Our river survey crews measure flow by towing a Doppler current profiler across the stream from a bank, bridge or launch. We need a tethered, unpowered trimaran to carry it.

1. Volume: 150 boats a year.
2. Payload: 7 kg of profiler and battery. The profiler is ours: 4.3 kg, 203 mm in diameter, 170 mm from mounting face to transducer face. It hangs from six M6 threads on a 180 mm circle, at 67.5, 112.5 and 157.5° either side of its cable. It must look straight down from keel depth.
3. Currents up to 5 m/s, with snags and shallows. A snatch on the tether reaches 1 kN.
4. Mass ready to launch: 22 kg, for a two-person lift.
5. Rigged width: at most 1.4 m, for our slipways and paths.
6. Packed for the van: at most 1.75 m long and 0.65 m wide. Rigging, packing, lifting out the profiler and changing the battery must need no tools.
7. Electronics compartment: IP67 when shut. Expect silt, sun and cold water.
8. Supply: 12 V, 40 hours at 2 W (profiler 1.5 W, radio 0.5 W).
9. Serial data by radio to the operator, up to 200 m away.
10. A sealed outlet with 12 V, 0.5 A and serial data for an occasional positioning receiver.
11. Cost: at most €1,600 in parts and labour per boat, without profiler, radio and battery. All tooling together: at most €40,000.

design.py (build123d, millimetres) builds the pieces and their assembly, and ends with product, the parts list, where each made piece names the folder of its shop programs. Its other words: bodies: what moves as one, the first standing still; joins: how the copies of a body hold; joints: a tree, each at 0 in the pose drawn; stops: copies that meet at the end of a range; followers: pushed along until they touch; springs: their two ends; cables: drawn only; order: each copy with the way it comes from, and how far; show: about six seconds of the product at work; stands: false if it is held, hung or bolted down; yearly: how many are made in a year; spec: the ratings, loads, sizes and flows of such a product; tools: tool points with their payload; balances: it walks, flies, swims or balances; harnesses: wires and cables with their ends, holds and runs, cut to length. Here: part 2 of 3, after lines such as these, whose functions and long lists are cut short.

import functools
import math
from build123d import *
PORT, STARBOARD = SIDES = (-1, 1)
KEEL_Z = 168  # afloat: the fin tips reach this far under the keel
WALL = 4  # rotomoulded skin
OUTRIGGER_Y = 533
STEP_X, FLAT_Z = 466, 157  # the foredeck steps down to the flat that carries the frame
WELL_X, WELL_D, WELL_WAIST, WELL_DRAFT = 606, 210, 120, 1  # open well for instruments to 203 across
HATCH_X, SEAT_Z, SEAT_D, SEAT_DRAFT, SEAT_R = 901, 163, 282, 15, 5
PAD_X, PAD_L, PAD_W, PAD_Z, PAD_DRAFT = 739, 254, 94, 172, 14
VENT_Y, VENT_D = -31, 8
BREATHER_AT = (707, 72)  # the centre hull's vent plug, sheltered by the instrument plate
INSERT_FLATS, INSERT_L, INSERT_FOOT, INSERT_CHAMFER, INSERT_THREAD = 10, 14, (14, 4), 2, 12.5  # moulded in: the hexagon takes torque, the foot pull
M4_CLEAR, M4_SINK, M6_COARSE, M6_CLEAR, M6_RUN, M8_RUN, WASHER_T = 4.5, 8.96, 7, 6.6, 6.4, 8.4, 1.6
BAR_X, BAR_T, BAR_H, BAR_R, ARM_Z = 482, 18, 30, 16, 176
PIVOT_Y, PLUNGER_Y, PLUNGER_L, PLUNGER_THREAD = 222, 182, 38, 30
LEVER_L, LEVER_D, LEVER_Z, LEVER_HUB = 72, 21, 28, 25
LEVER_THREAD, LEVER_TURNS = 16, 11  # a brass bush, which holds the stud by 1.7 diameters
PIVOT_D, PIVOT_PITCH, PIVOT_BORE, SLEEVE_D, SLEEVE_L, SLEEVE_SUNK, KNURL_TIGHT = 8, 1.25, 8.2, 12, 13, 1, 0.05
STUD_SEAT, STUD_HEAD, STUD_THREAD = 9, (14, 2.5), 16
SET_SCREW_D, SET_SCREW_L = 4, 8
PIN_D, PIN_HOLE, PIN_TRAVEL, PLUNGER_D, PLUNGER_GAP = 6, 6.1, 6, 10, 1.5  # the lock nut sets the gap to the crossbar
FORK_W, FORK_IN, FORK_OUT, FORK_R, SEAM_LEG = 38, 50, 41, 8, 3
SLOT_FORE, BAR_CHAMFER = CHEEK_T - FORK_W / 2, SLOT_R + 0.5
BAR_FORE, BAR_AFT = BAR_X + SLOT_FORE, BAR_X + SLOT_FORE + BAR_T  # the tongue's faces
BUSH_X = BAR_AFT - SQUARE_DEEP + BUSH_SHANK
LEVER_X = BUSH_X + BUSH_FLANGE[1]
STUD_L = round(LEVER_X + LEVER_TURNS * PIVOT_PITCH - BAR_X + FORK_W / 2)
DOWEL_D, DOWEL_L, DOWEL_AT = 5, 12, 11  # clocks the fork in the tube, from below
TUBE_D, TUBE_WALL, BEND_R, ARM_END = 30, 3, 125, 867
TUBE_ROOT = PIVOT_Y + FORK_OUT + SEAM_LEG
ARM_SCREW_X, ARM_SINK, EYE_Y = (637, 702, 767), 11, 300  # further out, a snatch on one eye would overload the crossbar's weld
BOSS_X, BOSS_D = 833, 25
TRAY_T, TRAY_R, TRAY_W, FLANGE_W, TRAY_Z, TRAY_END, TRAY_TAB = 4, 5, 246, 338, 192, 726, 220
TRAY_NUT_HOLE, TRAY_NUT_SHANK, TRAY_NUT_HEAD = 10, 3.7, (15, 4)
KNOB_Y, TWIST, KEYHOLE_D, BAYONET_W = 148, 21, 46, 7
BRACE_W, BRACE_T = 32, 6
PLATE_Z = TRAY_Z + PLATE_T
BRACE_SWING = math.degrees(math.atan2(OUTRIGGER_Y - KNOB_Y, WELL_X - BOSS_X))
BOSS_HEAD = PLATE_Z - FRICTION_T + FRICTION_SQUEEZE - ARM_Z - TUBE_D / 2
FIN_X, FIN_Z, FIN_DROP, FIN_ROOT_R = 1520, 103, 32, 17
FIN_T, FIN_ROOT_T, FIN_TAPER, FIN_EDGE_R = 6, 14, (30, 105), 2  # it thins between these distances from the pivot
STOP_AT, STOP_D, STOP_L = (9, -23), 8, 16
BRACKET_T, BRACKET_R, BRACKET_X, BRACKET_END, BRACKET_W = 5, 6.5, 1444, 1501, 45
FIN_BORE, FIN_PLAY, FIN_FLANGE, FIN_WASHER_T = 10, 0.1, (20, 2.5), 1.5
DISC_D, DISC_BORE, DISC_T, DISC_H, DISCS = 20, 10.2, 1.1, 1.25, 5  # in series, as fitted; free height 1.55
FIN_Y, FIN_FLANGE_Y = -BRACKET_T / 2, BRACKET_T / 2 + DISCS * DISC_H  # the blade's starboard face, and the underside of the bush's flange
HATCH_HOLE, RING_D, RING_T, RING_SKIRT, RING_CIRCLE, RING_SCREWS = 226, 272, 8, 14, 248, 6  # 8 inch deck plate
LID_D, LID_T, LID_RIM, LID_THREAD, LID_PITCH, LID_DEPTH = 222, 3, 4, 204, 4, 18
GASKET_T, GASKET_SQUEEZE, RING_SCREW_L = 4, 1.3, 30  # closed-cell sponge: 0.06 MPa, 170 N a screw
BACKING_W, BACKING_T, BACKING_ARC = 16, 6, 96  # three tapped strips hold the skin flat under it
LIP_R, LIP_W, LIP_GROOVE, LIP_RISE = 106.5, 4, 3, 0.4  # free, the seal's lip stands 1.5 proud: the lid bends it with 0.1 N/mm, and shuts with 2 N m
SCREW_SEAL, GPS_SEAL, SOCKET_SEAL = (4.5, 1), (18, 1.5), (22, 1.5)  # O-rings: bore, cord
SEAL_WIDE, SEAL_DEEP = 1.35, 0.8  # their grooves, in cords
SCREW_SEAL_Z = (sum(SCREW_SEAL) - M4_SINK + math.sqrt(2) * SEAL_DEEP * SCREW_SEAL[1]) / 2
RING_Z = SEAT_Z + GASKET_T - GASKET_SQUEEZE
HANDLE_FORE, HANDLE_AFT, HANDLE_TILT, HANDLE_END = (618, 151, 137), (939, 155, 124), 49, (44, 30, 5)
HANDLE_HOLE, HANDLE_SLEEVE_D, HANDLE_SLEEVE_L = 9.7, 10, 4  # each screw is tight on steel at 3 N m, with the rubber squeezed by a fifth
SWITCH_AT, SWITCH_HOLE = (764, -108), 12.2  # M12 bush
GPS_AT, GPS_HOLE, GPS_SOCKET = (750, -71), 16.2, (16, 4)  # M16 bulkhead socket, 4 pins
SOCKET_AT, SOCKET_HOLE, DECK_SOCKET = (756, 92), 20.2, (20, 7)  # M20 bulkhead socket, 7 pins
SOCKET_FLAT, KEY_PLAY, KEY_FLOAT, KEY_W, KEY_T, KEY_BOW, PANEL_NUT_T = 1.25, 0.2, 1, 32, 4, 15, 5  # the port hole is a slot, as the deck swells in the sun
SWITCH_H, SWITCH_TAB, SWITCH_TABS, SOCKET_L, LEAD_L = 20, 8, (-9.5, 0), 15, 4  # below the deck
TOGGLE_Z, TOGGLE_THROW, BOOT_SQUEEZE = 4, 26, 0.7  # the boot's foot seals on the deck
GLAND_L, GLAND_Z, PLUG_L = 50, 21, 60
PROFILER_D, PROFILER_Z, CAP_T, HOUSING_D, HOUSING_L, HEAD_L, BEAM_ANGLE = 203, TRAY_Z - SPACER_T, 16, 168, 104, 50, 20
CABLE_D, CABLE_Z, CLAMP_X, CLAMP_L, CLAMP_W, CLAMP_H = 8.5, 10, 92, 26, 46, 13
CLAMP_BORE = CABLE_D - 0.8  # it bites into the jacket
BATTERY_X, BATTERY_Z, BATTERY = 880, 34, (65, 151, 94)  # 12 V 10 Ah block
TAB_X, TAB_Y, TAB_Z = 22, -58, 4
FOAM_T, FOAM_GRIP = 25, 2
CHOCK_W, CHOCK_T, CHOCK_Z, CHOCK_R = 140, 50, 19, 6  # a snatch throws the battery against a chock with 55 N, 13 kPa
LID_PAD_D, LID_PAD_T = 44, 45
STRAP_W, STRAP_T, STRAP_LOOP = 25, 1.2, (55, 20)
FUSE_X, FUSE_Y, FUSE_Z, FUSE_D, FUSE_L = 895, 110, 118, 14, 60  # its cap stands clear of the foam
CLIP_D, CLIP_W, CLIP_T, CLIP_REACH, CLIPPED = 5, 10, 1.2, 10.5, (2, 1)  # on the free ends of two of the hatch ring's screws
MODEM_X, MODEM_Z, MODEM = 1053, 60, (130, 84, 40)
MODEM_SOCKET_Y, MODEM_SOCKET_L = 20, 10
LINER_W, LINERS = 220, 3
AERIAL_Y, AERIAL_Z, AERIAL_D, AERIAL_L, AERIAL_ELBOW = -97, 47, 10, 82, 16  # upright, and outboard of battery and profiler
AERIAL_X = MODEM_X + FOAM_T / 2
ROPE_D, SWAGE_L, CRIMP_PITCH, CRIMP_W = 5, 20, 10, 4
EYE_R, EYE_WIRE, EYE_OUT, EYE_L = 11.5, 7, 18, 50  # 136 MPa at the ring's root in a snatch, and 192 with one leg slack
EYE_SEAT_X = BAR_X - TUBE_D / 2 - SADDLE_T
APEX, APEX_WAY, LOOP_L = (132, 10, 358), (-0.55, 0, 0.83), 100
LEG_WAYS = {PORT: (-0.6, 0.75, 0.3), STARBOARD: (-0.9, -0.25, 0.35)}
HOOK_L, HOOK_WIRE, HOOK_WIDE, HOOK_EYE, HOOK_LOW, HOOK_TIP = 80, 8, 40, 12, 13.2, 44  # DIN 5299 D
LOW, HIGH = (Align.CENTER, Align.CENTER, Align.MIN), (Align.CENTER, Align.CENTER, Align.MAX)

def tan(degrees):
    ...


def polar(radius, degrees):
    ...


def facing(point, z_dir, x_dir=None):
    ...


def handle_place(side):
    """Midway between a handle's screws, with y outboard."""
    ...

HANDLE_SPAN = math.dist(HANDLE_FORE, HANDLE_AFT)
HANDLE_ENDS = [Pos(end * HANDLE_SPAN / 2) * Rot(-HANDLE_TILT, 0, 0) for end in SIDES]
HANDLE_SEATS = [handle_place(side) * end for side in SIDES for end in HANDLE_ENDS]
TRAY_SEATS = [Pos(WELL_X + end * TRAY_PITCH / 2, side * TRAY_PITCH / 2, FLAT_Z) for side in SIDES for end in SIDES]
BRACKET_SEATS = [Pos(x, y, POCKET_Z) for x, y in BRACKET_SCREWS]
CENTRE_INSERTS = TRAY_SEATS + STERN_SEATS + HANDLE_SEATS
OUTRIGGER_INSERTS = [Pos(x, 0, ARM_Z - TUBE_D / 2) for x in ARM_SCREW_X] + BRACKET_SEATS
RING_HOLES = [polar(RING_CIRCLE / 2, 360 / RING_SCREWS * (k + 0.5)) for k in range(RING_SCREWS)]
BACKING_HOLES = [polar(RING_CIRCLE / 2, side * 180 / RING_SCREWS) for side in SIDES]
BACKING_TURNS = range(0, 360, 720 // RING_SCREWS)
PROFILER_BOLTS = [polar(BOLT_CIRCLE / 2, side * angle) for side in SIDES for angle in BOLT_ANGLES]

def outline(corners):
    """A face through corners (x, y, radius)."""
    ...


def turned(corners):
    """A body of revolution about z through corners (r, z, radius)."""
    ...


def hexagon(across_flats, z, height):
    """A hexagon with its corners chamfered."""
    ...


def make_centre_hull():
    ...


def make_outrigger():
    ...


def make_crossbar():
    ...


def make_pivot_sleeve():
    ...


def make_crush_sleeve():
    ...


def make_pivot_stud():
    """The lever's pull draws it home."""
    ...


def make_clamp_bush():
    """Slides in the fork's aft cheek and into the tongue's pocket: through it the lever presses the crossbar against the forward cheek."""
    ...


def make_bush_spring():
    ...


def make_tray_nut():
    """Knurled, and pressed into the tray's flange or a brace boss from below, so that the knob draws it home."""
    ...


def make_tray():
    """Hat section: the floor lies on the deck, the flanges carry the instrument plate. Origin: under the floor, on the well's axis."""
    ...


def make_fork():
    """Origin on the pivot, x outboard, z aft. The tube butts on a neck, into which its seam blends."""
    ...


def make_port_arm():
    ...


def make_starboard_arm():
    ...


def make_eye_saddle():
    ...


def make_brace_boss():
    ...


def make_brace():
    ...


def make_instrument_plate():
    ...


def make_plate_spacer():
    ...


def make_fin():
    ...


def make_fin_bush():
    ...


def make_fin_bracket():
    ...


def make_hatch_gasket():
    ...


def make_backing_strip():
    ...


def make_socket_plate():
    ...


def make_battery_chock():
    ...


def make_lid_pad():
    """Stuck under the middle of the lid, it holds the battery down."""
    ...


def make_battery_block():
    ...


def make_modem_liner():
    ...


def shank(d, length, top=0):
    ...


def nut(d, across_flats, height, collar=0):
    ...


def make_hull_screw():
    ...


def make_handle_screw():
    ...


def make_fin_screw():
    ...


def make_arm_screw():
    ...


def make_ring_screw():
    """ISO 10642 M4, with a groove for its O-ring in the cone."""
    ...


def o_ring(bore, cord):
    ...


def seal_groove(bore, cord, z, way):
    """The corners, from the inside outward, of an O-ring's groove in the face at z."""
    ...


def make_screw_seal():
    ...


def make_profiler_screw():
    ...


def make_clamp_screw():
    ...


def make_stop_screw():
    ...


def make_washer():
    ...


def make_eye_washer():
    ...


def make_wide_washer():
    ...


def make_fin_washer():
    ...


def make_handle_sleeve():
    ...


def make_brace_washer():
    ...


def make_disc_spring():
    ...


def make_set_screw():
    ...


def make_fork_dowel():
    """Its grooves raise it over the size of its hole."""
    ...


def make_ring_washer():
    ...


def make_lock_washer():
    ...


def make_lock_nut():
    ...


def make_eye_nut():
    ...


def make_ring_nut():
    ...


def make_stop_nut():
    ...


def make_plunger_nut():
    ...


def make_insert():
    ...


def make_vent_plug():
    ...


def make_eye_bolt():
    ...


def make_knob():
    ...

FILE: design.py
def make_clamp_lever():
    """A T-handle with round ends."""
    r, half, hub = LEVER_D / 2, LEVER_L / 2, LEVER_HUB / 2
    with BuildPart() as lever:
        add(turned([(0, 0), (8, 0), (8, 1.5), (hub, 1.5, 1), (hub, 6), (r - 1, 14), (r - 1, LEVER_Z), (0, LEVER_Z)]))
        add(facing((0, 0, LEVER_Z), (1, 0, 0), (0, 0, 1)) * turned([(0, -half), (r, -half, r - 2), (r, half, r - 2), (0, half)]))
        Cylinder(PIVOT_D / 2, LEVER_THREAD, align=LOW, mode=Mode.SUBTRACT)  # M8
    return lever.part


def make_plunger_body():
    with BuildPart() as body:
        add(turned([*shank(PLUNGER_D, 0, PLUNGER_THREAD - 0.5), (PLUNGER_D / 2 - 0.5, PLUNGER_THREAD), (0, PLUNGER_THREAD)]))
        add(hexagon(PLUNGER_D, PLUNGER_THREAD, PLUNGER_L - PLUNGER_THREAD))
        Hole(PIN_D / 2 + 0.03)
    return body.part


def make_plunger_pin():
    with BuildPart() as pin:
        add(turned([*shank(PIN_D, PIN_TRAVEL, PLUNGER_L), (4, PLUNGER_L), (4, PLUNGER_L + 7, 1), (0, PLUNGER_L + 7)]))
        with Locations(Pos(0, 0, PLUNGER_L + 3.5) * Rot(0, -40, 0) * Pos(10)):  # pull ring
            Torus(10, 1.1)
    return pin.part


def make_handle():
    """Webbing strap with moulded ends and a ribbed rubber grip; it hangs a little under its own weight."""
    length, width, thick = HANDLE_END
    strap = [(HANDLE_SPAN / 2 - length / 2 + 3, 3.1, 2.7, HANDLE_TILT), (122, 11, 2, 58), (102, 25, -3, 70), (82, 36, -8, 75)]  # x, y, z, tilt
    grip = [(-88, 33, -7), (-46, 46, -12), (0, 50, -14), (46, 46, -12), (88, 33, -7)]

    def across(x, y, z, tilt):
        return Plane((x, y, z), x_dir=(0, *polar(1, -tilt)), z_dir=(1, 0, 0))

    with BuildPart() as handle:
        for row in grip:
            with BuildSketch(across(*row, 75)):
                RectangleRounded(28, 17, 7.5)
        loft()
        for x in range(-42, 43, 12):  # finger ribs
            with BuildSketch(across(x, 50 - x * x / 530, x * x / 1060 - 14, 75)):
                RectangleRounded(31, 21, 9)
            extrude(amount=3, both=True)
        for end in SIDES:
            for x, *row in strap:
                with BuildSketch(across(end * x, *row)):
                    Rectangle(23, 3)
            loft()
        with BuildSketch(*[end * Pos(0, 0, WASHER_T) for end in HANDLE_ENDS]):
            RectangleRounded(length, width, 8)
            Circle(HANDLE_HOLE / 2, mode=Mode.SUBTRACT)
        extrude(amount=thick)
    return handle.part


def make_hatch_ring():
    skirt, ledge, inner, outer = HATCH_HOLE / 2 - 1, RING_T - LID_RIM, LIP_R - LIP_W / 2, LIP_R + LIP_W / 2
    with BuildPart() as ring:
        add(turned([(LID_THREAD / 2, -RING_SKIRT), (LID_THREAD / 2 + 4, -RING_SKIRT), (LID_THREAD / 2 + 4, -6), (skirt - 1, -6), (skirt, -5), (skirt, 0),
                    (RING_D / 2, 0), (RING_D / 2, RING_T, 5), (LID_D / 2 + 0.8, RING_T), (LID_D / 2 + 0.8, ledge),
                    (outer, ledge), (outer, ledge - LIP_GROOVE), (inner, ledge - LIP_GROOVE), (inner, ledge), (LID_THREAD / 2, ledge)]))
        with Locations([(x, y, RING_T) for x, y in RING_HOLES]):
            CounterSinkHole(M4_CLEAR / 2, M4_SINK / 2, counter_sink_angle=90)
    return ring.part


def make_hatch_lid():
    r = LID_THREAD / 2
    grips = [Rot(0, 0, 75) * Pos(end * 52) for end in SIDES]
    with BuildPart() as lid:
        add(turned([(0, -LID_T), (r - 11, -LID_T), (r - 11, -LID_DEPTH), (r - 1, -LID_DEPTH), (r, 1 - LID_DEPTH), (r, -LID_RIM), (LID_D / 2, -LID_RIM), (LID_D / 2, 0, 1), (0, 0)]))
        with BuildSketch(*grips):  # two finger pockets
            RectangleRounded(38, 38, 8)
        extrude(amount=-16, taper=5)
        with BuildSketch(*grips):
            RectangleRounded(32, 32, 5)
        extrude(amount=-13, taper=5, mode=Mode.SUBTRACT)
    return lid.part


def make_hatch_seal():
    """As fitted, stretched 2% into its groove. Its lip leans outward, so that water on deck presses it shut."""
    inner, outer, top = LIP_R - LIP_W / 2, LIP_R + LIP_W / 2, LIP_GROOVE + LIP_RISE
    return turned([(inner, 0), (outer, 0), (outer, 1), (inner + 1.5, 1), (outer - 0.7, top - 0.5), (outer - 1.2, top), (inner, 1)])


# ---------------------------------------------------------------- bought: bridle


def swage(length):
    with BuildPart() as sleeve:
        with BuildSketch():
            SlotCenterToCenter(ROPE_D, ROPE_D + 4)
        extrude(amount=length)
        fillet(sleeve.edges().filter_by(Plane.XY), 1)
        with BuildSketch(*[Plane.XY.offset(z) for z in range(CRIMP_PITCH // 2, length, CRIMP_PITCH)]):  # the swaging tool's bites
            SlotCenterToCenter(ROPE_D, ROPE_D + 6)
            SlotCenterToCenter(ROPE_D, ROPE_D + 2.8, mode=Mode.SUBTRACT)
        extrude(amount=CRIMP_W / 2, both=True, mode=Mode.SUBTRACT)
        with BuildSketch():
            SlotCenterToCenter(ROPE_D, ROPE_D + 0.2)
        extrude(amount=length, mode=Mode.SUBTRACT)
    return sleeve.part


def make_bridle_eye():
    """Thimble and sleeve at the end of a leg; the origin is where it bears on the eye bolt."""
    with BuildPart() as eye:
        with BuildLine():
            crown = CenterArc((0, 5), 7.5, 165, 210)
            leg = Line((-ROPE_D / 2 - 0.3, 24), crown @ 0)
            Line(crown @ 1, (ROPE_D / 2 + 0.3, 24))
        with BuildSketch(Plane(leg @ 0, z_dir=leg % 0)):
            Circle(ROPE_D / 2)
        sweep()
        add(facing((0, 20, 0), (0, 1, 0), (1, 0, 0)) * swage(SWAGE_L))
    return eye.part


def make_swage_sleeve():
    return swage(2 * SWAGE_L)


def make_snap_hook():
    small, big = (HOOK_EYE + HOOK_WIRE) / 2, (HOOK_WIDE - HOOK_WIRE) / 2
    high = HOOK_L - 1.5 * HOOK_WIRE - big
    turn = 180 + 2 * math.degrees(math.atan2(big - small, high - HOOK_EYE / 2))
    with BuildPart() as hook:
        with BuildLine(Plane.XZ):
            Line((small, HOOK_TIP), (small, high))
            top = CenterArc((small - big, high), big, 0, turn)
            end = CenterArc((0, HOOK_EYE / 2), small, turn, 360 - turn)
            Line(top @ 1, end @ 0)
            Line(end @ 1, (small, HOOK_LOW + HOOK_WIRE / 2))
        with BuildSketch(Plane((small, 0, HOOK_LOW + HOOK_WIRE / 2))):
            Circle(HOOK_WIRE / 2)
        sweep()
        with Locations((small, 0, HOOK_LOW - HOOK_WIRE / 4)):  # the gate, shut
            Cylinder(HOOK_WIRE / 2 + 0.6, HOOK_TIP - HOOK_LOW + HOOK_WIRE, align=LOW)
        with Locations((small, 0, HOOK_TIP)):  # its screw sleeve
            add(hexagon(1.5 * HOOK_WIRE, -HOOK_WIRE, 2 * HOOK_WIRE))
    return hook.part


# ---------------------------------------------------------------- bought: profiler (origin on top of its end cap)

BEAMS = [Rot(0, 0, 45 + 90 * k) * Pos(60, 0, -CAP_T - HOUSING_L - HEAD_L + 38 * tan(BEAM_ANGLE)) * Rot(0, 180 - BEAM_ANGLE, 0) for k in range(4)]
CLAMP_SCREWS = [(CLAMP_X, side * (CLAMP_W / 2 - 8)) for side in SIDES]


def make_profiler_cap():
    with BuildPart() as cap:
        add(turned([(0, -CAP_T), (PROFILER_D / 2, -CAP_T, 1), (PROFILER_D / 2, 0, 2), (0, 0)]))
        with BuildSketch(Plane((CLAMP_X, 0, -3))):  # saddle of the strain clamp
            RectangleRounded(CLAMP_L, CLAMP_W, 5)
        extrude(amount=CABLE_Z + 3)
        with Locations((CLAMP_X, 0, CABLE_Z)):
            Cylinder(CLAMP_BORE / 2, CLAMP_L, rotation=(0, 90, 0), mode=Mode.SUBTRACT)
        with Locations((-8, 0, 0)):  # bulkhead connector
            Cylinder(8, 10, align=LOW)
        with Locations(PROFILER_BOLTS):
            Cylinder(3, CAP_T - 2, align=HIGH, mode=Mode.SUBTRACT)
        with Locations([(x, y, CABLE_Z) for x, y in CLAMP_SCREWS]):
            Cylinder(2, 10, align=HIGH, mode=Mode.SUBTRACT)
    return cap.part


def make_profiler_housing():
    """Pressure case and transducer head with four slanted beams."""
    r, neck, top = PROFILER_D / 2, HOUSING_D / 2, -CAP_T - HOUSING_L
    with BuildPart() as case:
        add(turned([(0, top - HEAD_L), (22, top - HEAD_L), (r, top - HEAD_L + (r - 22) * tan(BEAM_ANGLE), 3), (r, top, 2), (neck, top, 4),
                    (neck, -CAP_T - 10, 4), (r, -CAP_T - 10, 2), (r, -CAP_T, 1), (0, -CAP_T)]))
        with Locations(BEAMS):
            Cylinder(34, 16, mode=Mode.SUBTRACT)
    return case.part


def make_transducer():
    return turned([(0, -8), (34, -8), (34, 0, 2), (0, 0)])


def make_profiler_plug():
    with BuildPart() as plug:
        extrude(outline([(-22, -13, 10), (44, -11, 3), (44, 11, 3), (-22, 13, 10)]), amount=2 * CABLE_Z - 1)
        fillet(plug.edges().group_by(Axis.Z)[-1], 2.5)
        with Locations(facing((44, 0, CABLE_Z), (1, 0, 0))):
            Cone(7.5, 5, PLUG_L - 44, align=LOW)
        with Locations((-8, 0, 0)):
            Cylinder(7.96, 10, align=LOW, mode=Mode.SUBTRACT)  # tight on its socket
    return plug.part


def make_strain_clamp():
    with BuildPart() as clamp:
        with BuildSketch(Plane((CLAMP_X, 0, CABLE_Z))):
            RectangleRounded(CLAMP_L, CLAMP_W, 5)
        extrude(amount=CLAMP_H)
        fillet(clamp.edges().group_by(Axis.Z)[-1], 2)
        with Locations((CLAMP_X, 0, CABLE_Z)):
            Cylinder(CLAMP_BORE / 2, CLAMP_L, rotation=(0, 90, 0), mode=Mode.SUBTRACT)
        with Locations([(x, y, CABLE_Z + CLAMP_H) for x, y in CLAMP_SCREWS]):
            CounterBoreHole(M4_CLEAR / 2, 4, 5)
    return clamp.part


# ---------------------------------------------------------------- bought: electrics (deck fittings have their origin on the deck)


TOGGLE = Pos(0, 0, TOGGLE_Z) * Rot(0, -TOGGLE_THROW / 2, 0)  # switched on


def make_switch():
    with BuildPart() as switch:
        with Locations((0, 0, -WALL)):
            Box(29, 17.5, SWITCH_H, align=HIGH)
        add(turned([(0, -WALL), (6, -WALL), (6, 7.2), (5.2, 8), (3.6, 8), (2, TOGGLE_Z), (0, TOGGLE_Z)]))
        with Locations((0, 0, TOGGLE_Z)):
            Sphere(3.05, mode=Mode.SUBTRACT)
        with Locations([(x, 0, -WALL - SWITCH_H) for x in SWITCH_TABS]):
            Box(0.8, 6.3, SWITCH_TAB, align=HIGH)
    return switch.part


def make_switch_lever():
    with BuildPart() as lever:
        Sphere(3)
        add(turned([(0, 0), (1.8, 0), (2.6, 21, 2), (0, 21)]))
    return lever.part


def make_switch_boot():
    with BuildPart() as boot:
        add(turned([(0, -BOOT_SQUEEZE), (11, -BOOT_SQUEEZE), (11, 2), (8, 2), (8, 9), (5.5, 13), (0, 13)]))
        add(hexagon(18, 1, 7))
        add(TOGGLE * turned([(0, 5), (5, 5), (4.5, 24, 3.5), (0, 24)]))
        Cylinder(6, 2 * 8.6, mode=Mode.SUBTRACT)
        add(TOGGLE * turned([(0, 0), (3, 0), (3, 22, 2), (0, 22)]), mode=Mode.SUBTRACT)
    return boot.part


def deck_socket(thread, pins, seal):
    """A flanged bulkhead socket with a coupling thread above the deck, and two flats and potted leads below."""
    r = thread / 2
    with BuildPart() as socket:
        add(turned([(0, -SOCKET_L), (r - 1, -SOCKET_L), (r, 1 - SOCKET_L), (r, 0), *seal_groove(*seal, 0, 1),
                    (r + 4, 0), (r + 4, 4, 1), (r, 4), (r, 13), (r - 1, 14), (r - 2, 14), (r - 2, 8), (0, 8)]))
        with GridLocations(thread, 0, 2, 1):
            Box(2 * SOCKET_FLAT, thread, SOCKET_L, align=HIGH, mode=Mode.SUBTRACT)
        with Locations((0, 0, -SOCKET_L)), PolarLocations(r - 4, pins):
            Cylinder(0.8, LEAD_L, align=HIGH)
    return socket.part


def make_gps_socket():
    return deck_socket(*GPS_SOCKET, GPS_SEAL)


def make_gps_seal():
    return o_ring(*GPS_SEAL)


def make_gps_nut():
    return nut(16, 22, PANEL_NUT_T)


def make_socket_cap():
    with BuildPart() as cap:
        add(turned([(8, 0), (11, 0), (10.5, 21, 2), (0, 21), (0, 12), (8, 12)]))
        with Locations((0, 0, 4)), PolarLocations(11.6, 12):
            Cylinder(1.6, 20, align=LOW, mode=Mode.SUBTRACT)
    return cap.part


def make_profiler_socket():
    return deck_socket(*DECK_SOCKET, SOCKET_SEAL)


def make_socket_seal():
    return o_ring(*SOCKET_SEAL)


def make_socket_nut():
    return nut(20, 26, PANEL_NUT_T)


def make_deck_plug():
    """Angled plug; the cable leaves its gland along x."""
    with BuildPart() as plug:
        with Locations((4, 0, GLAND_Z)):
            Box(42, 30, 28)
        chamfer(plug.edges(), 4)
        Cylinder(14, 8, align=LOW)
        with Locations(facing((0, 0, GLAND_Z), (1, 0, 0))):
            add(turned([(0, 25), (10, 25), (10, GLAND_L, 4), (0, GLAND_L)]))
            add(hexagon(25, 28, 16))
        Cylinder(10, 11, align=LOW, mode=Mode.SUBTRACT)
    return plug.part


def make_loom_clip():
    r = CLIP_D / 2 + CLIP_T
    with BuildPart() as clip:
        with BuildSketch(Plane.XZ):
            Rectangle(CLIP_REACH + CLIP_W / 2, 2 * CLIP_T, align=Align.MIN)
            with Locations((0, r)):
                Circle(r)
                Circle(CLIP_D / 2, mode=Mode.SUBTRACT)
        extrude(amount=CLIP_W / 2, both=True)
        fillet(clip.edges().filter_by(Axis.Z).group_by(Axis.X)[-1], 4)
        with Locations((CLIP_REACH, 0)):
            Hole(2.2)
    return clip.part


def make_battery():
    with BuildPart() as battery:
        Box(*BATTERY, align=LOW)
        fillet(battery.edges().filter_by(Axis.Z), 3)
        for pole in SIDES:  # 4.8 tabs
            with Locations((pole * TAB_X, TAB_Y - 8, BATTERY[2])):
                Box(4.8, 0.8, TAB_Z, align=LOW)
                with Locations((0, 3.8, TAB_Z)):
                    Box(4.8, 8.4, 0.8)
    return battery.part


def make_battery_strap():
    """Cinched round the battery, with a loop to lift it by."""
    thick, _, high = BATTERY
    with BuildPart() as strap:
        with BuildSketch(Plane.XZ):
            with Locations((-thick / 2, high + STRAP_T / 2 + STRAP_LOOP[1] / 2)):
                SlotOverall(*STRAP_LOOP)
                SlotOverall(*(size - 2 * STRAP_T for size in STRAP_LOOP), mode=Mode.SUBTRACT)
            with Locations((0, high / 2)):
                RectangleRounded(thick + 2 * STRAP_T, high + 2 * STRAP_T, STRAP_T)
                Rectangle(thick, high, mode=Mode.SUBTRACT)
        extrude(amount=STRAP_W / 2, both=True)
    return strap.part


def make_fuse_holder():
    r = FUSE_D / 2
    return turned([(0, -FUSE_L / 2), (3, -FUSE_L / 2), (r, -24), (r, 12), (5, 12), (5, 20), (3.3, 20), (3.3, -10), (0, -10)])


def make_fuse_cap():
    r = FUSE_D / 2
    return turned([(5, 12), (r, 12), (r, 25), (3, FUSE_L / 2), (0, FUSE_L / 2), (0, 22), (5, 22)])


def make_fuse():
    return turned([(0, -10), (3.15, -10), (3.15, -4), (2.9, -4), (2.9, 16), (3.15, 16), (3.15, 22), (0, 22)])  # 3AG, 6.3 x 32


def make_modem():
    """Origin in the middle of its forward face, with an M12 and an SMA socket."""
    with BuildPart() as modem:
        with BuildSketch(Plane.YZ):
            RectangleRounded(MODEM[1], MODEM[2], 4)
        extrude(amount=MODEM[0])
        chamfer(modem.edges().filter_by(Plane.YZ), 1)
        for y, d in ((MODEM_SOCKET_Y, 16), (-MODEM_SOCKET_Y, 6.35)):
            with Locations(facing((0, y, 0), (-1, 0, 0))):
                Cylinder(d / 2, MODEM_SOCKET_L, align=LOW)
    return modem.part


def make_aerial():
    """Half-wave dipole; its lead leaves by an elbow at its foot."""
    r = AERIAL_D / 2
    with BuildPart() as aerial:
        add(turned([(0, 0), (r, 0, 4), (r, AERIAL_L, 4), (0, AERIAL_L)]))
        with Locations(facing((0, 0, AERIAL_D), (-1, 0, 0))):
            Cylinder(r - 1.5, AERIAL_ELBOW, align=LOW)
    return aerial.part


# ---------------------------------------------------------------- places

AFT, FORE, UP, DOWN = [1, 0, 0], [-1, 0, 0], [0, 0, 1], [0, 0, -1]
TO_PORT, TO_STARBOARD = [0, PORT, 0], [0, STARBOARD, 0]
BOAT = Pos(0, 0, KEEL_Z)
OUTRIGGERS = [BOAT * Pos(0, side * OUTRIGGER_Y) for side in SIDES]
ARMS = {side: BOAT * Pos(BAR_X, side * OUTRIGGER_Y, ARM_Z) for side in SIDES}
LEVER_WAYS = {PORT: TO_STARBOARD, STARBOARD: (0, -0.7, 0.7)}
FIN_PIVOTS = [hull * Pos(FIN_X, 0, FIN_Z) for hull in OUTRIGGERS]
PROFILER = BOAT * Pos(WELL_X, 0, PROFILER_Z)
HATCH = BOAT * Pos(HATCH_X, 0, RING_Z)
CLIP_HOLES = [RING_HOLES[k] for k in CLIPPED]
CLIP_SEATS = [BOAT * facing((HATCH_X + x, y, SEAT_Z - WALL - BACKING_T), DOWN, (x, y, 0)) for x, y in CLIP_HOLES]
LOOM_CLIPS = [seat * Pos(-CLIP_REACH) for seat in CLIP_SEATS]
RING_WASHERS = [seat * Pos(0, 0, 2 * CLIP_T) for seat in CLIP_SEATS]
SPRING_X = BAR_FORE + SLEEVE_SUNK + SLEEVE_L


def place(point, z_dir=UP, x_dir=None):
    return BOAT * facing(point, z_dir, x_dir)


def at(x, y, z):
    """A point of the boat in the product's frame."""
    return [x, y, z + KEEL_Z]


def on_fin_axis(y, way=PORT, offset=(0, 0)):
    return [pivot * facing((offset[0], y, offset[1]), (0, way, 0), AFT) for pivot in FIN_PIVOTS]


def leg_way(side):
    return Vector(LEG_WAYS[side]).normalized()


def bridle_eye(side):
    """The thimble stands upright in the level ring of the eye bolt."""
    way = leg_way(side)
    level = Vector(way.X, way.Y).normalized()
    wire = Vector(EYE_SEAT_X - EYE_OUT, side * EYE_Y, ARM_Z) + level * EYE_R
    return place(wire - way * EYE_WIRE * 0.53, level.cross(Vector(UP)), way.cross(level.cross(Vector(UP))))


def named(piece, *numbers):
    return [f"{piece}-{n}" for n in numbers]


def share(piece, k, count=1, before=0):
    """The copies of a piece that belong to side k: 0 is port, 1 starboard."""
    return named(piece, *range(before + k * count + 1, before + (k + 1) * count + 1))


if __name__ == "__main__":
    outrigger, insert, vent_plug = make_outrigger(), make_insert(), make_vent_plug()
    fork, sleeve, boss, brace, knob, lever = make_fork(), make_pivot_sleeve(), make_brace_boss(), make_brace(), make_knob(), make_clamp_lever()
    plunger_body, plunger_pin, plunger_nut, eye_bolt = make_plunger_body(), make_plunger_pin(), make_plunger_nut(), make_eye_bolt()
    clamp_bush, crush_sleeve, tray_nut, stud = make_clamp_bush(), make_crush_sleeve(), make_tray_nut(), make_pivot_stud()
    eye_saddle, eye_washer, eye_nut = make_eye_saddle(), make_eye_washer(), make_eye_nut()
    fin, bracket, fin_screw, fin_washer, stop_screw = make_fin(), make_fin_bracket(), make_fin_screw(), make_fin_washer(), make_stop_screw()
    hull_screw, arm_screw, handle_screw, profiler_screw = make_hull_screw(), make_arm_screw(), make_handle_screw(), make_profiler_screw()
    flat_washer, lock_washer, wide_washer, handle_sleeve = make_washer(), make_lock_washer(), make_wide_washer(), make_handle_sleeve()
    fin_bush, lock_nut, stop_nut, clamp_screw = make_fin_bush(), make_lock_nut(), make_stop_nut(), make_clamp_screw()
    ring_screw, screw_seal, ring_washer, ring_nut = make_ring_screw(), make_screw_seal(), make_ring_washer(), make_ring_nut()
    handle, block, liner, transducer = make_handle(), make_battery_block(), make_modem_liner(), make_transducer()
    rope_eye, clip, backing, chock = make_bridle_eye(), make_loom_clip(), make_backing_strip(), make_battery_chock()
    bush_spring, set_screw, dowel, brace_washer, disc = make_bush_spring(), make_set_screw(), make_fork_dowel(), make_brace_washer(), make_disc_spring()
    apex = place(APEX, APEX_WAY, (0, 1, 0))
    fuse_place = place((FUSE_X, -FUSE_Y, FUSE_Z), AFT)

    assembly = Compound(children=[
        BOAT * make_centre_hull(),  # Centre hull-1
        *[hull * outrigger for hull in OUTRIGGERS],  # Outrigger
        *[BOAT * seat * insert for seat in CENTRE_INSERTS],  # Insert
        *[hull * seat * insert for hull in OUTRIGGERS for seat in OUTRIGGER_INSERTS],  # Insert
        *[hull * Pos(PAD_X, VENT_Y, PAD_Z) * vent_plug for hull in OUTRIGGERS],  # Vent plug
        BOAT * Pos(*BREATHER_AT, FLAT_Z) * vent_plug,  # Vent plug-3

        BOAT * Pos(WELL_X, 0, FLAT_Z) * make_tray(),  # Tray-1
        place((BAR_FORE, 0, ARM_Z), FORE, (0, -1, 0)) * make_crossbar(),  # Crossbar-1
        *[place((BAR_FORE + SLEEVE_SUNK, s * PIVOT_Y, ARM_Z), AFT) * sleeve for s in SIDES],  # Pivot sleeve
        *[place((BAR_X, s * PIVOT_Y, ARM_Z + SLEEVE_D / 2 + SET_SCREW_L)) * set_screw for s in SIDES],  # Set screw
        *[place((WELL_X, s * KNOB_Y, TRAY_Z - TRAY_T), DOWN) * tray_nut for s in SIDES],  # Tray nut
        *[BOAT * seat * Pos(0, 0, TRAY_T) * wide_washer for seat in TRAY_SEATS],  # Wide washer
        *[BOAT * seat * Pos(0, 0, TRAY_T + WASHER_T) * lock_washer for seat in TRAY_SEATS],  # Lock washer
        *[BOAT * seat * Pos(0, 0, TRAY_T + 2 * WASHER_T) * hull_screw for seat in TRAY_SEATS],  # Hull screw

        ARMS[PORT] * make_port_arm(),  # Port arm-1
        ARMS[STARBOARD] * make_starboard_arm(),  # Starboard arm-1
        *[place((BAR_X + TUBE_D / 2, s * EYE_Y, ARM_Z), FORE) * crush_sleeve for s in SIDES],  # Crush sleeve
        *[place((BAR_X, s * PIVOT_Y, ARM_Z), AFT, (0, s, 0)) * fork for s in SIDES],  # Fork
        *[place((BAR_X, s * (TUBE_ROOT + DOWEL_AT), ARM_Z - TUBE_D / 2), DOWN) * dowel for s in SIDES],  # Fork dowel
        *[hull * Pos(BOSS_X, 0, ARM_Z + TUBE_D / 2) * boss for hull in OUTRIGGERS],  # Brace boss
        *[hull * facing((BOSS_X, 0, ARM_Z + TUBE_D / 2 + BOSS_HEAD - TRAY_T), DOWN) * tray_nut for hull in OUTRIGGERS],  # Tray nut
        *[hull * Pos(x, 0, ARM_Z + TUBE_D / 2) * arm_screw for hull in OUTRIGGERS for x in ARM_SCREW_X],  # Arm screw
        *[place((BAR_X - FORK_W / 2, s * PIVOT_Y, ARM_Z), FORE) * stud for s in SIDES],  # Pivot stud
        *[place((SPRING_X, s * PIVOT_Y, ARM_Z), AFT) * bush_spring for s in SIDES],  # Bush spring
        *[place((BUSH_X, s * PIVOT_Y, ARM_Z), AFT) * clamp_bush for s in SIDES],  # Clamp bush
        *[place((LEVER_X, s * PIVOT_Y, ARM_Z), AFT, LEVER_WAYS[s]) * lever for s in SIDES],  # Clamp lever
        *[place((BAR_FORE - PLUNGER_GAP, s * PLUNGER_Y, ARM_Z), FORE, UP) * plunger_body for s in SIDES],  # Plunger body
        *[place((BAR_FORE - PLUNGER_GAP, s * PLUNGER_Y, ARM_Z), FORE, UP) * plunger_pin for s in SIDES],  # Plunger pin
        *[place((BAR_X - FORK_W / 2, s * PLUNGER_Y, ARM_Z), FORE, UP) * plunger_nut for s in SIDES],  # Plunger nut
        *[place((BAR_X - TUBE_D / 2, s * EYE_Y, ARM_Z), FORE, (0, 1, 0)) * eye_saddle for s in SIDES],  # Eye saddle
        *[place((EYE_SEAT_X, s * EYE_Y, ARM_Z), FORE, (0, 1, 0)) * eye_bolt for s in SIDES],  # Eye bolt
        *[place((BAR_X + TUBE_D / 2, s * EYE_Y, ARM_Z), AFT) * eye_washer for s in SIDES],  # Eye washer
        *[place((BAR_X + TUBE_D / 2 + WASHER_T, s * EYE_Y, ARM_Z), AFT) * eye_nut for s in SIDES],  # Eye nut

        *[place((BOSS_X, s * OUTRIGGER_Y, PLATE_Z + BRACE_T / 2), (0, 0, -s), (*polar(1, -s * BRACE_SWING), 0)) * brace for s in SIDES],  # Brace
        *[hull * Pos(BOSS_X, 0, ARM_Z + TUBE_D / 2 + BOSS_HEAD) * brace_washer for hull in OUTRIGGERS],  # Brace washer
        *[BOAT * Pos(WELL_X, s * KNOB_Y, PLATE_Z + BRACE_T) * knob for s in SIDES],  # Knob
        *[hull * Pos(BOSS_X, 0, PLATE_Z + BRACE_T) * knob for hull in OUTRIGGERS],  # Knob

        *[pivot * bracket for pivot in FIN_PIVOTS],  # Fin bracket
        *[hull * seat * Pos(0, 0, BRACKET_T) * lock_washer for hull in OUTRIGGERS for seat in BRACKET_SEATS],  # Lock washer

        *[hull * seat * Pos(0, 0, BRACKET_T + WASHER_T) * hull_screw for hull in OUTRIGGERS for seat in BRACKET_SEATS],  # Hull screw
        *[p * Rot(0, 0, -FIN_DROP) * fin for p in on_fin_axis(FIN_Y)],  # Fin
        *[p * fin_bush for p in on_fin_axis(FIN_FLANGE_Y, STARBOARD)],  # Fin bush
        *[p * fin_screw for p in on_fin_axis(FIN_Y - FIN_ROOT_T - FIN_WASHER_T)],  # Fin screw
        *[p * Pos(0, 0, (k + k % 2) * DISC_H) * Rot(180 * k, 0, 0) * disc for p in on_fin_axis(BRACKET_T / 2, STARBOARD) for k in range(DISCS)],  # Disc spring
        *[p * fin_washer for p in on_fin_axis(FIN_Y - FIN_ROOT_T)],  # Fin washer
        *[p * lock_nut for p in on_fin_axis(FIN_FLANGE_Y + FIN_FLANGE[1], STARBOARD)],  # Lock nut
        *[p * stop_screw for p in on_fin_axis(-BRACKET_T / 2, PORT, STOP_AT)],  # Stop screw
        *[p * stop_nut for p in on_fin_axis(BRACKET_T / 2, STARBOARD, STOP_AT)],  # Stop nut

        *[BOAT * handle_place(s) * handle for s in SIDES],  # Handle
        *[BOAT * seat * wide_washer for seat in HANDLE_SEATS],  # Wide washer
        *[BOAT * seat * Pos(0, 0, WASHER_T) * handle_sleeve for seat in HANDLE_SEATS],  # Handle sleeve
        *[BOAT * seat * Pos(0, 0, HANDLE_SLEEVE_L + WASHER_T) * wide_washer for seat in HANDLE_SEATS],  # Wide washer
        *[BOAT * seat * Pos(0, 0, HANDLE_SLEEVE_L + 2 * WASHER_T) * lock_washer for seat in HANDLE_SEATS],  # Lock washer
        *[BOAT * seat * Pos(0, 0, HANDLE_SLEEVE_L + 3 * WASHER_T) * handle_screw for seat in HANDLE_SEATS],  # Handle screw

        BOAT * Pos(HATCH_X, 0, SEAT_Z) * make_hatch_gasket(),  # Hatch gasket-1
        HATCH * make_hatch_ring(),  # Hatch ring-1
        HATCH * Pos(0, 0, RING_T - LID_RIM - LIP_GROOVE) * make_hatch_seal(),  # Hatch seal-1
        HATCH * Pos(0, 0, RING_T) * make_hatch_lid(),  # Hatch lid-1
        HATCH * Pos(0, 0, RING_T - LID_T - LID_PAD_T) * make_lid_pad(),  # Lid pad-1
        *[BOAT * Pos(HATCH_X, 0, SEAT_Z - WALL - BACKING_T) * Rot(0, 0, turn) * backing for turn in BACKING_TURNS],  # Backing strip
        *[HATCH * Pos(x, y, RING_T) * ring_screw for x, y in RING_HOLES],  # Ring screw
        *[HATCH * Pos(x, y, RING_T + SCREW_SEAL_Z) * screw_seal for x, y in RING_HOLES],  # Screw seal
        *[p * clip for p in LOOM_CLIPS],  # Loom clip
        *[p * ring_washer for p in RING_WASHERS],  # Ring washer
        *[p * Pos(0, 0, 0.8) * ring_nut for p in RING_WASHERS],  # Ring nut

        BOAT * Pos(WELL_X, 0, TRAY_Z) * make_instrument_plate(),  # Instrument plate-1
        PROFILER * make_plate_spacer(),  # Plate spacer-1
        PROFILER * make_profiler_cap(),  # Profiler cap-1
        PROFILER * make_profiler_housing(),  # Profiler housing-1
        *[PROFILER * beam * transducer for beam in BEAMS],  # Transducer
        *[BOAT * Pos(WELL_X + x, y, PLATE_Z) * flat_washer for x, y in PROFILER_BOLTS],  # Washer
        *[BOAT * Pos(WELL_X + x, y, PLATE_Z + WASHER_T) * profiler_screw for x, y in PROFILER_BOLTS],  # Profiler screw
        PROFILER * make_profiler_plug(),  # Profiler plug-1
        PROFILER * make_strain_clamp(),  # Strain clamp-1
        *[PROFILER * Pos(x, y, CABLE_Z + CLAMP_H - 5) * clamp_screw for x, y in CLAMP_SCREWS],  # Clamp screw

        BOAT * Pos(*SWITCH_AT, FLAT_Z) * make_switch(),  # Switch-1
        BOAT * Pos(*SWITCH_AT, FLAT_Z) * TOGGLE * make_switch_lever(),  # Switch lever-1
        BOAT * Pos(*SWITCH_AT, FLAT_Z) * make_switch_boot(),  # Switch boot-1
        BOAT * Pos(*GPS_AT, FLAT_Z) * make_gps_socket(),  # GPS socket-1
        BOAT * Pos(*GPS_AT, FLAT_Z + SEAL_DEEP * GPS_SEAL[1] / 2) * make_gps_seal(),  # GPS seal-1
        place((*GPS_AT, FLAT_Z - WALL - KEY_T), DOWN) * make_gps_nut(),  # GPS nut-1
        BOAT * Pos(*GPS_AT, FLAT_Z + 4) * make_socket_cap(),  # Socket cap-1
        BOAT * Pos(*SOCKET_AT, FLAT_Z) * make_profiler_socket(),  # Profiler socket-1
        BOAT * Pos(*SOCKET_AT, FLAT_Z + SEAL_DEEP * SOCKET_SEAL[1] / 2) * make_socket_seal(),  # Socket seal-1
        BOAT * Pos(*SOCKET_AT, FLAT_Z - WALL - KEY_T) * make_socket_plate(),  # Socket plate-1
        place((*SOCKET_AT, FLAT_Z - WALL - KEY_T), DOWN) * make_socket_nut(),  # Socket nut-1
        place((*SOCKET_AT, FLAT_Z + 4), UP, (0, -1, 0)) * make_deck_plug(),  # Deck plug-1
        BOAT * Pos(BATTERY_X, 0, BATTERY_Z) * make_battery(),  # Battery-1
        BOAT * Pos(BATTERY_X, 0, BATTERY_Z) * make_battery_strap(),  # Battery strap-1
        *[place((BATTERY_X, 0, CHOCK_Z), UP, way) * chock for way in (FORE, AFT)],  # Battery chock
        *[place((BATTERY_X + end * FOAM_T / 2, 0, 0), (s, 0, 0), (0, s, 0)) * block for s in SIDES for end in SIDES],  # Battery block
        fuse_place * make_fuse_holder(),  # Fuse holder-1
        fuse_place * make_fuse(),  # Fuse-1
        fuse_place * make_fuse_cap(),  # Fuse cap-1
        *[place((MODEM_X + k * FOAM_T, 0, 0), AFT, (0, 1, 0)) * liner for k in range(LINERS)],  # Modem liner
        BOAT * Pos(MODEM_X, 0, MODEM_Z + MODEM[2] / 2) * make_modem(),  # Modem-1
        BOAT * Pos(AERIAL_X, AERIAL_Y, AERIAL_Z) * make_aerial(),  # Aerial-1

        *[bridle_eye(s) * rope_eye for s in SIDES],  # Bridle eye
        apex * make_swage_sleeve(),  # Swage sleeve-1
        apex * Pos(0, 0, LOOP_L - ROPE_D / 2) * Rot(0, 0, 90) * make_snap_hook(),  # Snap hook-1
    ])


# ---------------------------------------------------------------- product


def male(d, pitch, top, bottom):
    return {"male": True, "d": d, "pitch": pitch, "from": [0, 0, top], "to": [0, 0, bottom]}


def female(d, pitch, top, bottom, x=0, y=0):
    return {"male": False, "d": d, "pitch": pitch, "from": [x, y, top], "to": [x, y, bottom]}


def made(folder, material, finish, *threads):
    return {"folder": folder, "material": material, "finish": finish, **({"threads": list(threads)} if threads else {})}


def unit(name, material, finish, grams, *threads):
    return {"bought": name, "material": material, "finish": finish, "grams": grams, **({"threads": list(threads)} if threads else {})}


def standard(name):
    return {"bought": name, "material": A4, "finish": BRIGHT}


A4, ALLOY, BRIGHT, BLACK = "stainless steel 316", "aluminium 6061-T6", "stainless steel", "black plastic"
ORANGE, GREY, GREEN, WHITE = "#fa4414 plastic", "#55555a anodised aluminium", "#c6d6b4 plastic", "#f4f4ee plastic"
DECK_PLATE = "screw-in deck plate 8 inch"
PLUNGER = "pull-ring index plunger M10x1 x 30, pin 6, travel 6, with rest position"
SEALING_SCREW = "countersunk sealing screw M4 x 30, A4, with O-ring 4.5 x 1 and locking patch"
STUDDED = "stainless steel 316 stud, with a PA6 grip"
DOPPLER = "acoustic Doppler current profiler 1200 kHz, 12 V 1.5 W, with compass, tilt and temperature sensors"
SWITCH = "sealed toggle switch M12, on-off, SPST, 10 A"
FUSE_HOLDER = "in-line fuse holder 3AG, 32 V 10 A"

pieces = {
    "Centre hull": made("centre_hull", "HDPE", ORANGE),  # UV-stabilised, coloured in the powder
    "Outrigger": made("outrigger", "HDPE", ORANGE),
    "Tray": made("tray", "aluminium 5052-H32", GREY),
    "Crossbar": made("crossbar", ALLOY, GREY, *[{"male": False, "d": SET_SCREW_D, "pitch": 0.7, "from": [s * PIVOT_Y, BAR_H / 2, SLOT_FORE], "to": [s * PIVOT_Y, SLEEVE_D / 2, SLOT_FORE]}
                                               for s in SIDES]),
    "Pivot sleeve": made("pivot_sleeve", A4, BRIGHT),
    "Pivot stud": made("pivot_stud", A4, BRIGHT, male(PIVOT_D, PIVOT_PITCH, STUD_THREAD - STUD_L, -STUD_L)),
    "Clamp bush": made("clamp_bush", A4, BRIGHT),
    "Bush spring": made("bush_spring", "stainless spring steel 301", BRIGHT),
    "Tray nut": made("tray_nut", A4, BRIGHT, female(6, 1, TRAY_NUT_HEAD[1], -TRAY_NUT_SHANK)),
    "Crush sleeve": made("crush_sleeve", ALLOY, GREY),
    "Eye saddle": made("eye_saddle", ALLOY, GREY),
    "Port arm": made("port_arm", ALLOY, GREY),
    "Starboard arm": made("starboard_arm", ALLOY, GREY),
    "Fork": made("fork", ALLOY, GREY, female(PLUNGER_D, 1, -FORK_W / 2, SLOT_FORE, PLUNGER_Y - PIVOT_Y)),
    "Brace boss": made("brace_boss", ALLOY, GREY),
    "Brace": made("brace", ALLOY, GREY),
    "Instrument plate": made("instrument_plate", "phenolic laminate", GREEN),
    "Plate spacer": made("plate_spacer", "phenolic laminate", GREEN),
    "Fin": made("fin", "acetal (POM)", BLACK),
    "Fin bush": made("fin_bush", A4, BRIGHT),
    "Fin bracket": made("fin_bracket", A4, BRIGHT, {"male": False, "d": 6, "pitch": 1, "from": [STOP_AT[0], -BRACKET_T / 2, STOP_AT[1]], "to": [STOP_AT[0], BRACKET_T / 2, STOP_AT[1]]}),
    "Hatch gasket": made("hatch_gasket", "foam", "white rubber"),  # closed-cell EPDM sponge
    "Backing strip": made("backing_strip", ALLOY, GREY, *[female(4, 0.7, BACKING_T, 0, *p) for p in BACKING_HOLES]),
    "Socket plate": made("socket_plate", "aluminium 5052-H32", GREY),
    "Battery chock": made("battery_chock", "foam", "dark grey foam"),
    "Lid pad": made("lid_pad", "foam", "dark grey foam"),
    "Battery block": made("battery_block", "foam", "dark grey foam"),
    "Modem liner": made("modem_liner", "foam", "dark grey foam"),

    "Hull screw": standard("ISO7045 M6x16"),
    "Handle screw": standard("ISO7045 M6x20"),  # fitted with thread locker
    "Fin screw": standard("ISO7045 M6x40"),
    "Set screw": standard("ISO4026 M4x8"),
    "Profiler screw": standard("ISO4762 M6x40"),  # with a nylon locking patch
    "Clamp screw": standard("ISO4762 M4x16"),  # with a nylon locking patch
    "Washer": standard("ISO7089 M6"),
    "Ring washer": standard("ISO7089 M4"),
    "Lock nut": standard("ISO7040 M6"),
    "Ring nut": standard("ISO10511 M4"),
    "Stop nut": standard("ISO4035 M6"),
    "Plunger nut": standard("ISO4035 M10x1"),
    "Eye washer": standard("ISO7089 M8"),
    "Eye nut": standard("ISO7040 M8"),
    **{name: {"bought": f"ORING {bore}x{cord}", "material": "rubber EPDM"}
       for name, (bore, cord) in (("GPS seal", GPS_SEAL), ("Socket seal", SOCKET_SEAL))},
    "Ring screw": unit(SEALING_SCREW, A4, BRIGHT, 3, male(4, 0.7, 2 - M4_SINK / 2, -RING_SCREW_L)),
    "Screw seal": unit(SEALING_SCREW, "rubber EPDM", "black rubber", 0.02),
    "Handle sleeve": unit("spacer sleeve M6 x 4, bore 6.4, outside 10, A4", A4, BRIGHT, 1.5),
    "Brace washer": unit("rubber washer M6, 25 x 1.5", "rubber EPDM", "black rubber", 0.8),
    "Disc spring": unit("disc spring DIN 2093 A, 20 x 10.2 x 1.1, free height 1.55, stainless, 1400 N", "stainless spring steel 301", BRIGHT, 2),
    "Fork dowel": unit("grooved pin ISO 8741 5 x 12, aluminium", ALLOY, GREY, 0.6),
    "Arm screw": unit("raised countersunk screw ISO 7047 M6 x 40, A4", A4, BRIGHT, 9, male(6, 1, -2.5, -40)),  # fitted with thread locker
    "Stop screw": unit("slotted shoulder screw DIN 923 M6 x 16, A4", A4, BRIGHT, 11, male(6, 1, 0, -9)),  # fitted with thread locker
    "Lock washer": unit("spring lock washer M6, DIN 127 B, 6.1 x 11.8 x 1.6", A4, BRIGHT, 0.9),
    "Wide washer": unit("large washer ISO 7093 M6, 18 x 1.6, A4", A4, BRIGHT, 2.8),
    "Fin washer": unit("penny washer M6, 6.4 x 20 x 1.5, A4", A4, BRIGHT, 3.4),
    "Insert": unit("blind mould-in insert M6 x 14, hexagon 10 with a foot of 14", A4, BRIGHT, 8, female(6, 1, 0, -INSERT_THREAD)),
    "Eye bolt": unit("forged collar eye bolt M8 x 50, eye 30 x 16, collar 20, A4", A4, BRIGHT, 50, male(8, 1.25, 0, -EYE_L)),
    "Vent plug": unit("push-in vent plug for an 8 mm hole, with ePTFE breather membrane, IP67", "rubber EPDM", "black rubber", 3),
    "Knob": unit("fluted thumb knob 36, stainless stud M6 x 20", STUDDED, BLACK, 28, male(6, 1, 0, -20)),
    "Clamp lever": unit("T-handle 72, with a tapped brass bush M8 x 16", "brass bush, with a PA6 grip", BLACK, 44, female(PIVOT_D, PIVOT_PITCH, 0, LEVER_THREAD)),
    "Plunger body": unit(PLUNGER, A4, BRIGHT, 16, male(PLUNGER_D, 1, PLUNGER_THREAD, 0)),
    "Plunger pin": unit(PLUNGER, A4, BRIGHT, 14),
    "Handle": unit("kayak strap handle with moulded grip, 320 centres", "rubber EPDM", "black rubber", 85),  # webbing inside carries the load
    "Hatch ring": unit(DECK_PLATE + ", ring", "ASA", WHITE, 220, female(LID_THREAD, LID_PITCH, RING_T - LID_RIM, -RING_SKIRT)),
    "Hatch lid": unit(DECK_PLATE + ", lid", "ASA", WHITE, 170, male(LID_THREAD, LID_PITCH, -LID_RIM, 1 - LID_DEPTH)),
    "Hatch seal": unit(DECK_PLATE + ", lip seal, 40 Shore A", "rubber EPDM", "black rubber", 5),  # with a trace of silicone grease
    "Bridle eye": unit("wire rope thimble 5 mm with swage sleeve", A4, BRIGHT, 12),
    "Swage sleeve": unit("oval swage sleeve for 5 mm wire rope", A4, BRIGHT, 8),
    "Snap hook": unit("snap hook DIN 5299 D 80 x 8, with screw sleeve, A4, 230 kg", A4, BRIGHT, 74),

    "Profiler cap": unit(DOPPLER, "acetal (POM)", WHITE, 750, *[female(6, 1, 0, 2 - CAP_T, *p) for p in PROFILER_BOLTS], *[female(4, 0.7, CABLE_Z, CABLE_Z - 10, *p) for p in CLAMP_SCREWS]),
    "Profiler housing": unit(DOPPLER, "acetal (POM)", "#27508f plastic", 3200),
    "Transducer": unit(DOPPLER, "piezo ceramic under urethane", "#b5382a plastic", 90),
    "Strain clamp": unit("cable strain relief clamp for 8.5 mm cable", "acetal (POM)", WHITE, 19),
    "Profiler plug": unit("wet-mate right-angle plug, 7 pins, 5 A", "PA6", BLACK, 40),
    "Deck plug": unit("keyed angled cable plug with coupling ring, IP68, 7 pins, 5 A", "PA6", BLACK, 45, female(20, 1, 0, 11)),  # only its ring turns
    "Profiler socket": unit("bulkhead socket M20 IP68, 7 pins, 5 A, with two flats and potted leads", "PA6", BLACK, 14, male(20, 1.5, 0, -SOCKET_L), male(20, 1, 14, 4)),
    "Socket nut": unit("panel lock nut M20x1.5, serrated face, hexagon 26, 5 thick, brass", "brass, nickel plated", "nickel", 12, female(20, 1.5, PANEL_NUT_T, 0)),  # fitted with thread locker
    "GPS socket": unit("bulkhead socket M16 IP68, 4 pins, 5 A, with two flats and potted leads", "brass, nickel plated", "nickel", 20, male(16, 1.5, 0, -SOCKET_L), male(16, 1, 14, 4)),
    "GPS nut": unit("panel lock nut M16x1.5, serrated face, hexagon 22, 5 thick, brass", "brass, nickel plated", "nickel", 10, female(16, 1.5, PANEL_NUT_T, 0)),  # fitted with thread locker
    "Socket cap": unit("sealing cap M16 x 1", "PA6", "#f2cf12 plastic", 5, female(16, 1, 0, 12)),
    "Switch": unit(SWITCH, "thermoset plastic", BLACK, 23, male(12, 1, 8, -WALL)),
    "Switch lever": unit(SWITCH, "brass, nickel plated", "nickel", 3),
    "Switch boot": unit("toggle sealing boot with nut M12 x 1", "silicone", "black rubber", 5, female(12, 1, 0, 8.6)),  # the thread is in a moulded-in brass nut
    "Loom clip": unit("nylon P-clip 5 mm, 10 wide, M4, black", "PA6", BLACK, 0.6) | {"flexible": True},
    "Battery": unit("lithium iron phosphate battery 12 V 10 Ah, 151 x 65 x 94", "ABS", "#2b2b2e plastic", 1200),
    "Battery strap": unit("hook-and-loop webbing strap 25 mm, with lifting loop", "fabric", "black fabric", 12),
    "Fuse holder": unit(FUSE_HOLDER, "PA6", BLACK, 7),
    "Fuse cap": unit(FUSE_HOLDER, "PA6", BLACK, 3),
    "Fuse": unit("fuse 3AG 6.3 x 32, 4 A slow-blow", "glass", "clear", 2),
    "Modem": unit("serial radio modem 2.4 GHz, 12 V 0.5 W", "ABS", "#8b9096 plastic", 260),
    "Aerial": unit("half-wave dipole aerial 2.4 GHz, 2 dBi, with coax lead", "ABS", BLACK, 12),
}

bodies = {"boat": ["Centre hull-1"], "lid": ["Hatch lid-1", "Lid pad-1"], "toggle": ["Switch lever-1"], "bridle": ["Swage sleeve-1", "Snap hook-1"]}
joints = [
    {"name": "hatch", "type": "screw", "on": "boat", "moves": "lid", "at": at(HATCH_X, 0, RING_Z), "axis": UP, "pitch": LID_PITCH,
     "range": [0, 360 * (LID_DEPTH - LID_RIM) / LID_PITCH], "comes_out": True},
    {"name": "switch", "type": "hinge", "on": "boat", "moves": "toggle", "at": at(*SWITCH_AT, FLAT_Z + TOGGLE_Z), "axis": TO_STARBOARD,
     "range": [0, TOGGLE_THROW], "holds_by": ["Switch-1", "Switch lever-1"], "flexes": "Switch boot-1"},  # the hinge is in the switch; the boot only bends with it
    # the apex has no pivot: it hangs on two rope legs, and goes wherever they let it
    {"name": "bridle", "type": "ball", "on": "boat", "moves": "bridle", "at": at(EYE_SEAT_X - EYE_OUT, 0, ARM_Z), "axis": UP, "slack": True, "holds_by": "load"},
]
joins = [
    ["Vent plug-3", "Centre hull-1", "press"],  # barbed; it evens out the swings of sun and cold water
    ["Crossbar-1", "Tray-1", "weld"],  # TIG, along the ledge and up the walls; it ends 46 short of each tongue, which so keeps its temper
    ["Profiler plug-1", "Profiler cap-1", "press"],
    # what rests here is wedged: blocks and liner between bilge and deck, the chocks between well, battery and liner
    *[[foam, other, "rests"] for foam in share("Battery block", 0, 4) + share("Battery chock", 0, 2) for other in ("Centre hull-1", "Battery-1")],
    *[[block, "Fuse holder-1", "press"] for block in share("Battery block", 0, 2)],
    *[[liner, other, how] for liner in share("Modem liner", 0, LINERS) for other, how in (("Centre hull-1", "rests"), ("Modem-1", "press"))],
    ["Modem liner-1", "Aerial-1", "press"], ["Battery strap-1", "Battery-1", "tie"], ["Lid pad-1", "Hatch lid-1", "glue"],
]
stops, followers, springs, handle_steps, side_steps = [], [], [], [], []


def put(copies, way=UP, travel=60):
    return {"put": copies, "from": list(way), "travel": travel}


def through_hatch(copies, *moves):
    """A piece that goes in by the hatch; the moves lead from its place to below the opening."""
    return {"put": copies, "path": [*map(list, moves), [0, 0, 220]]}
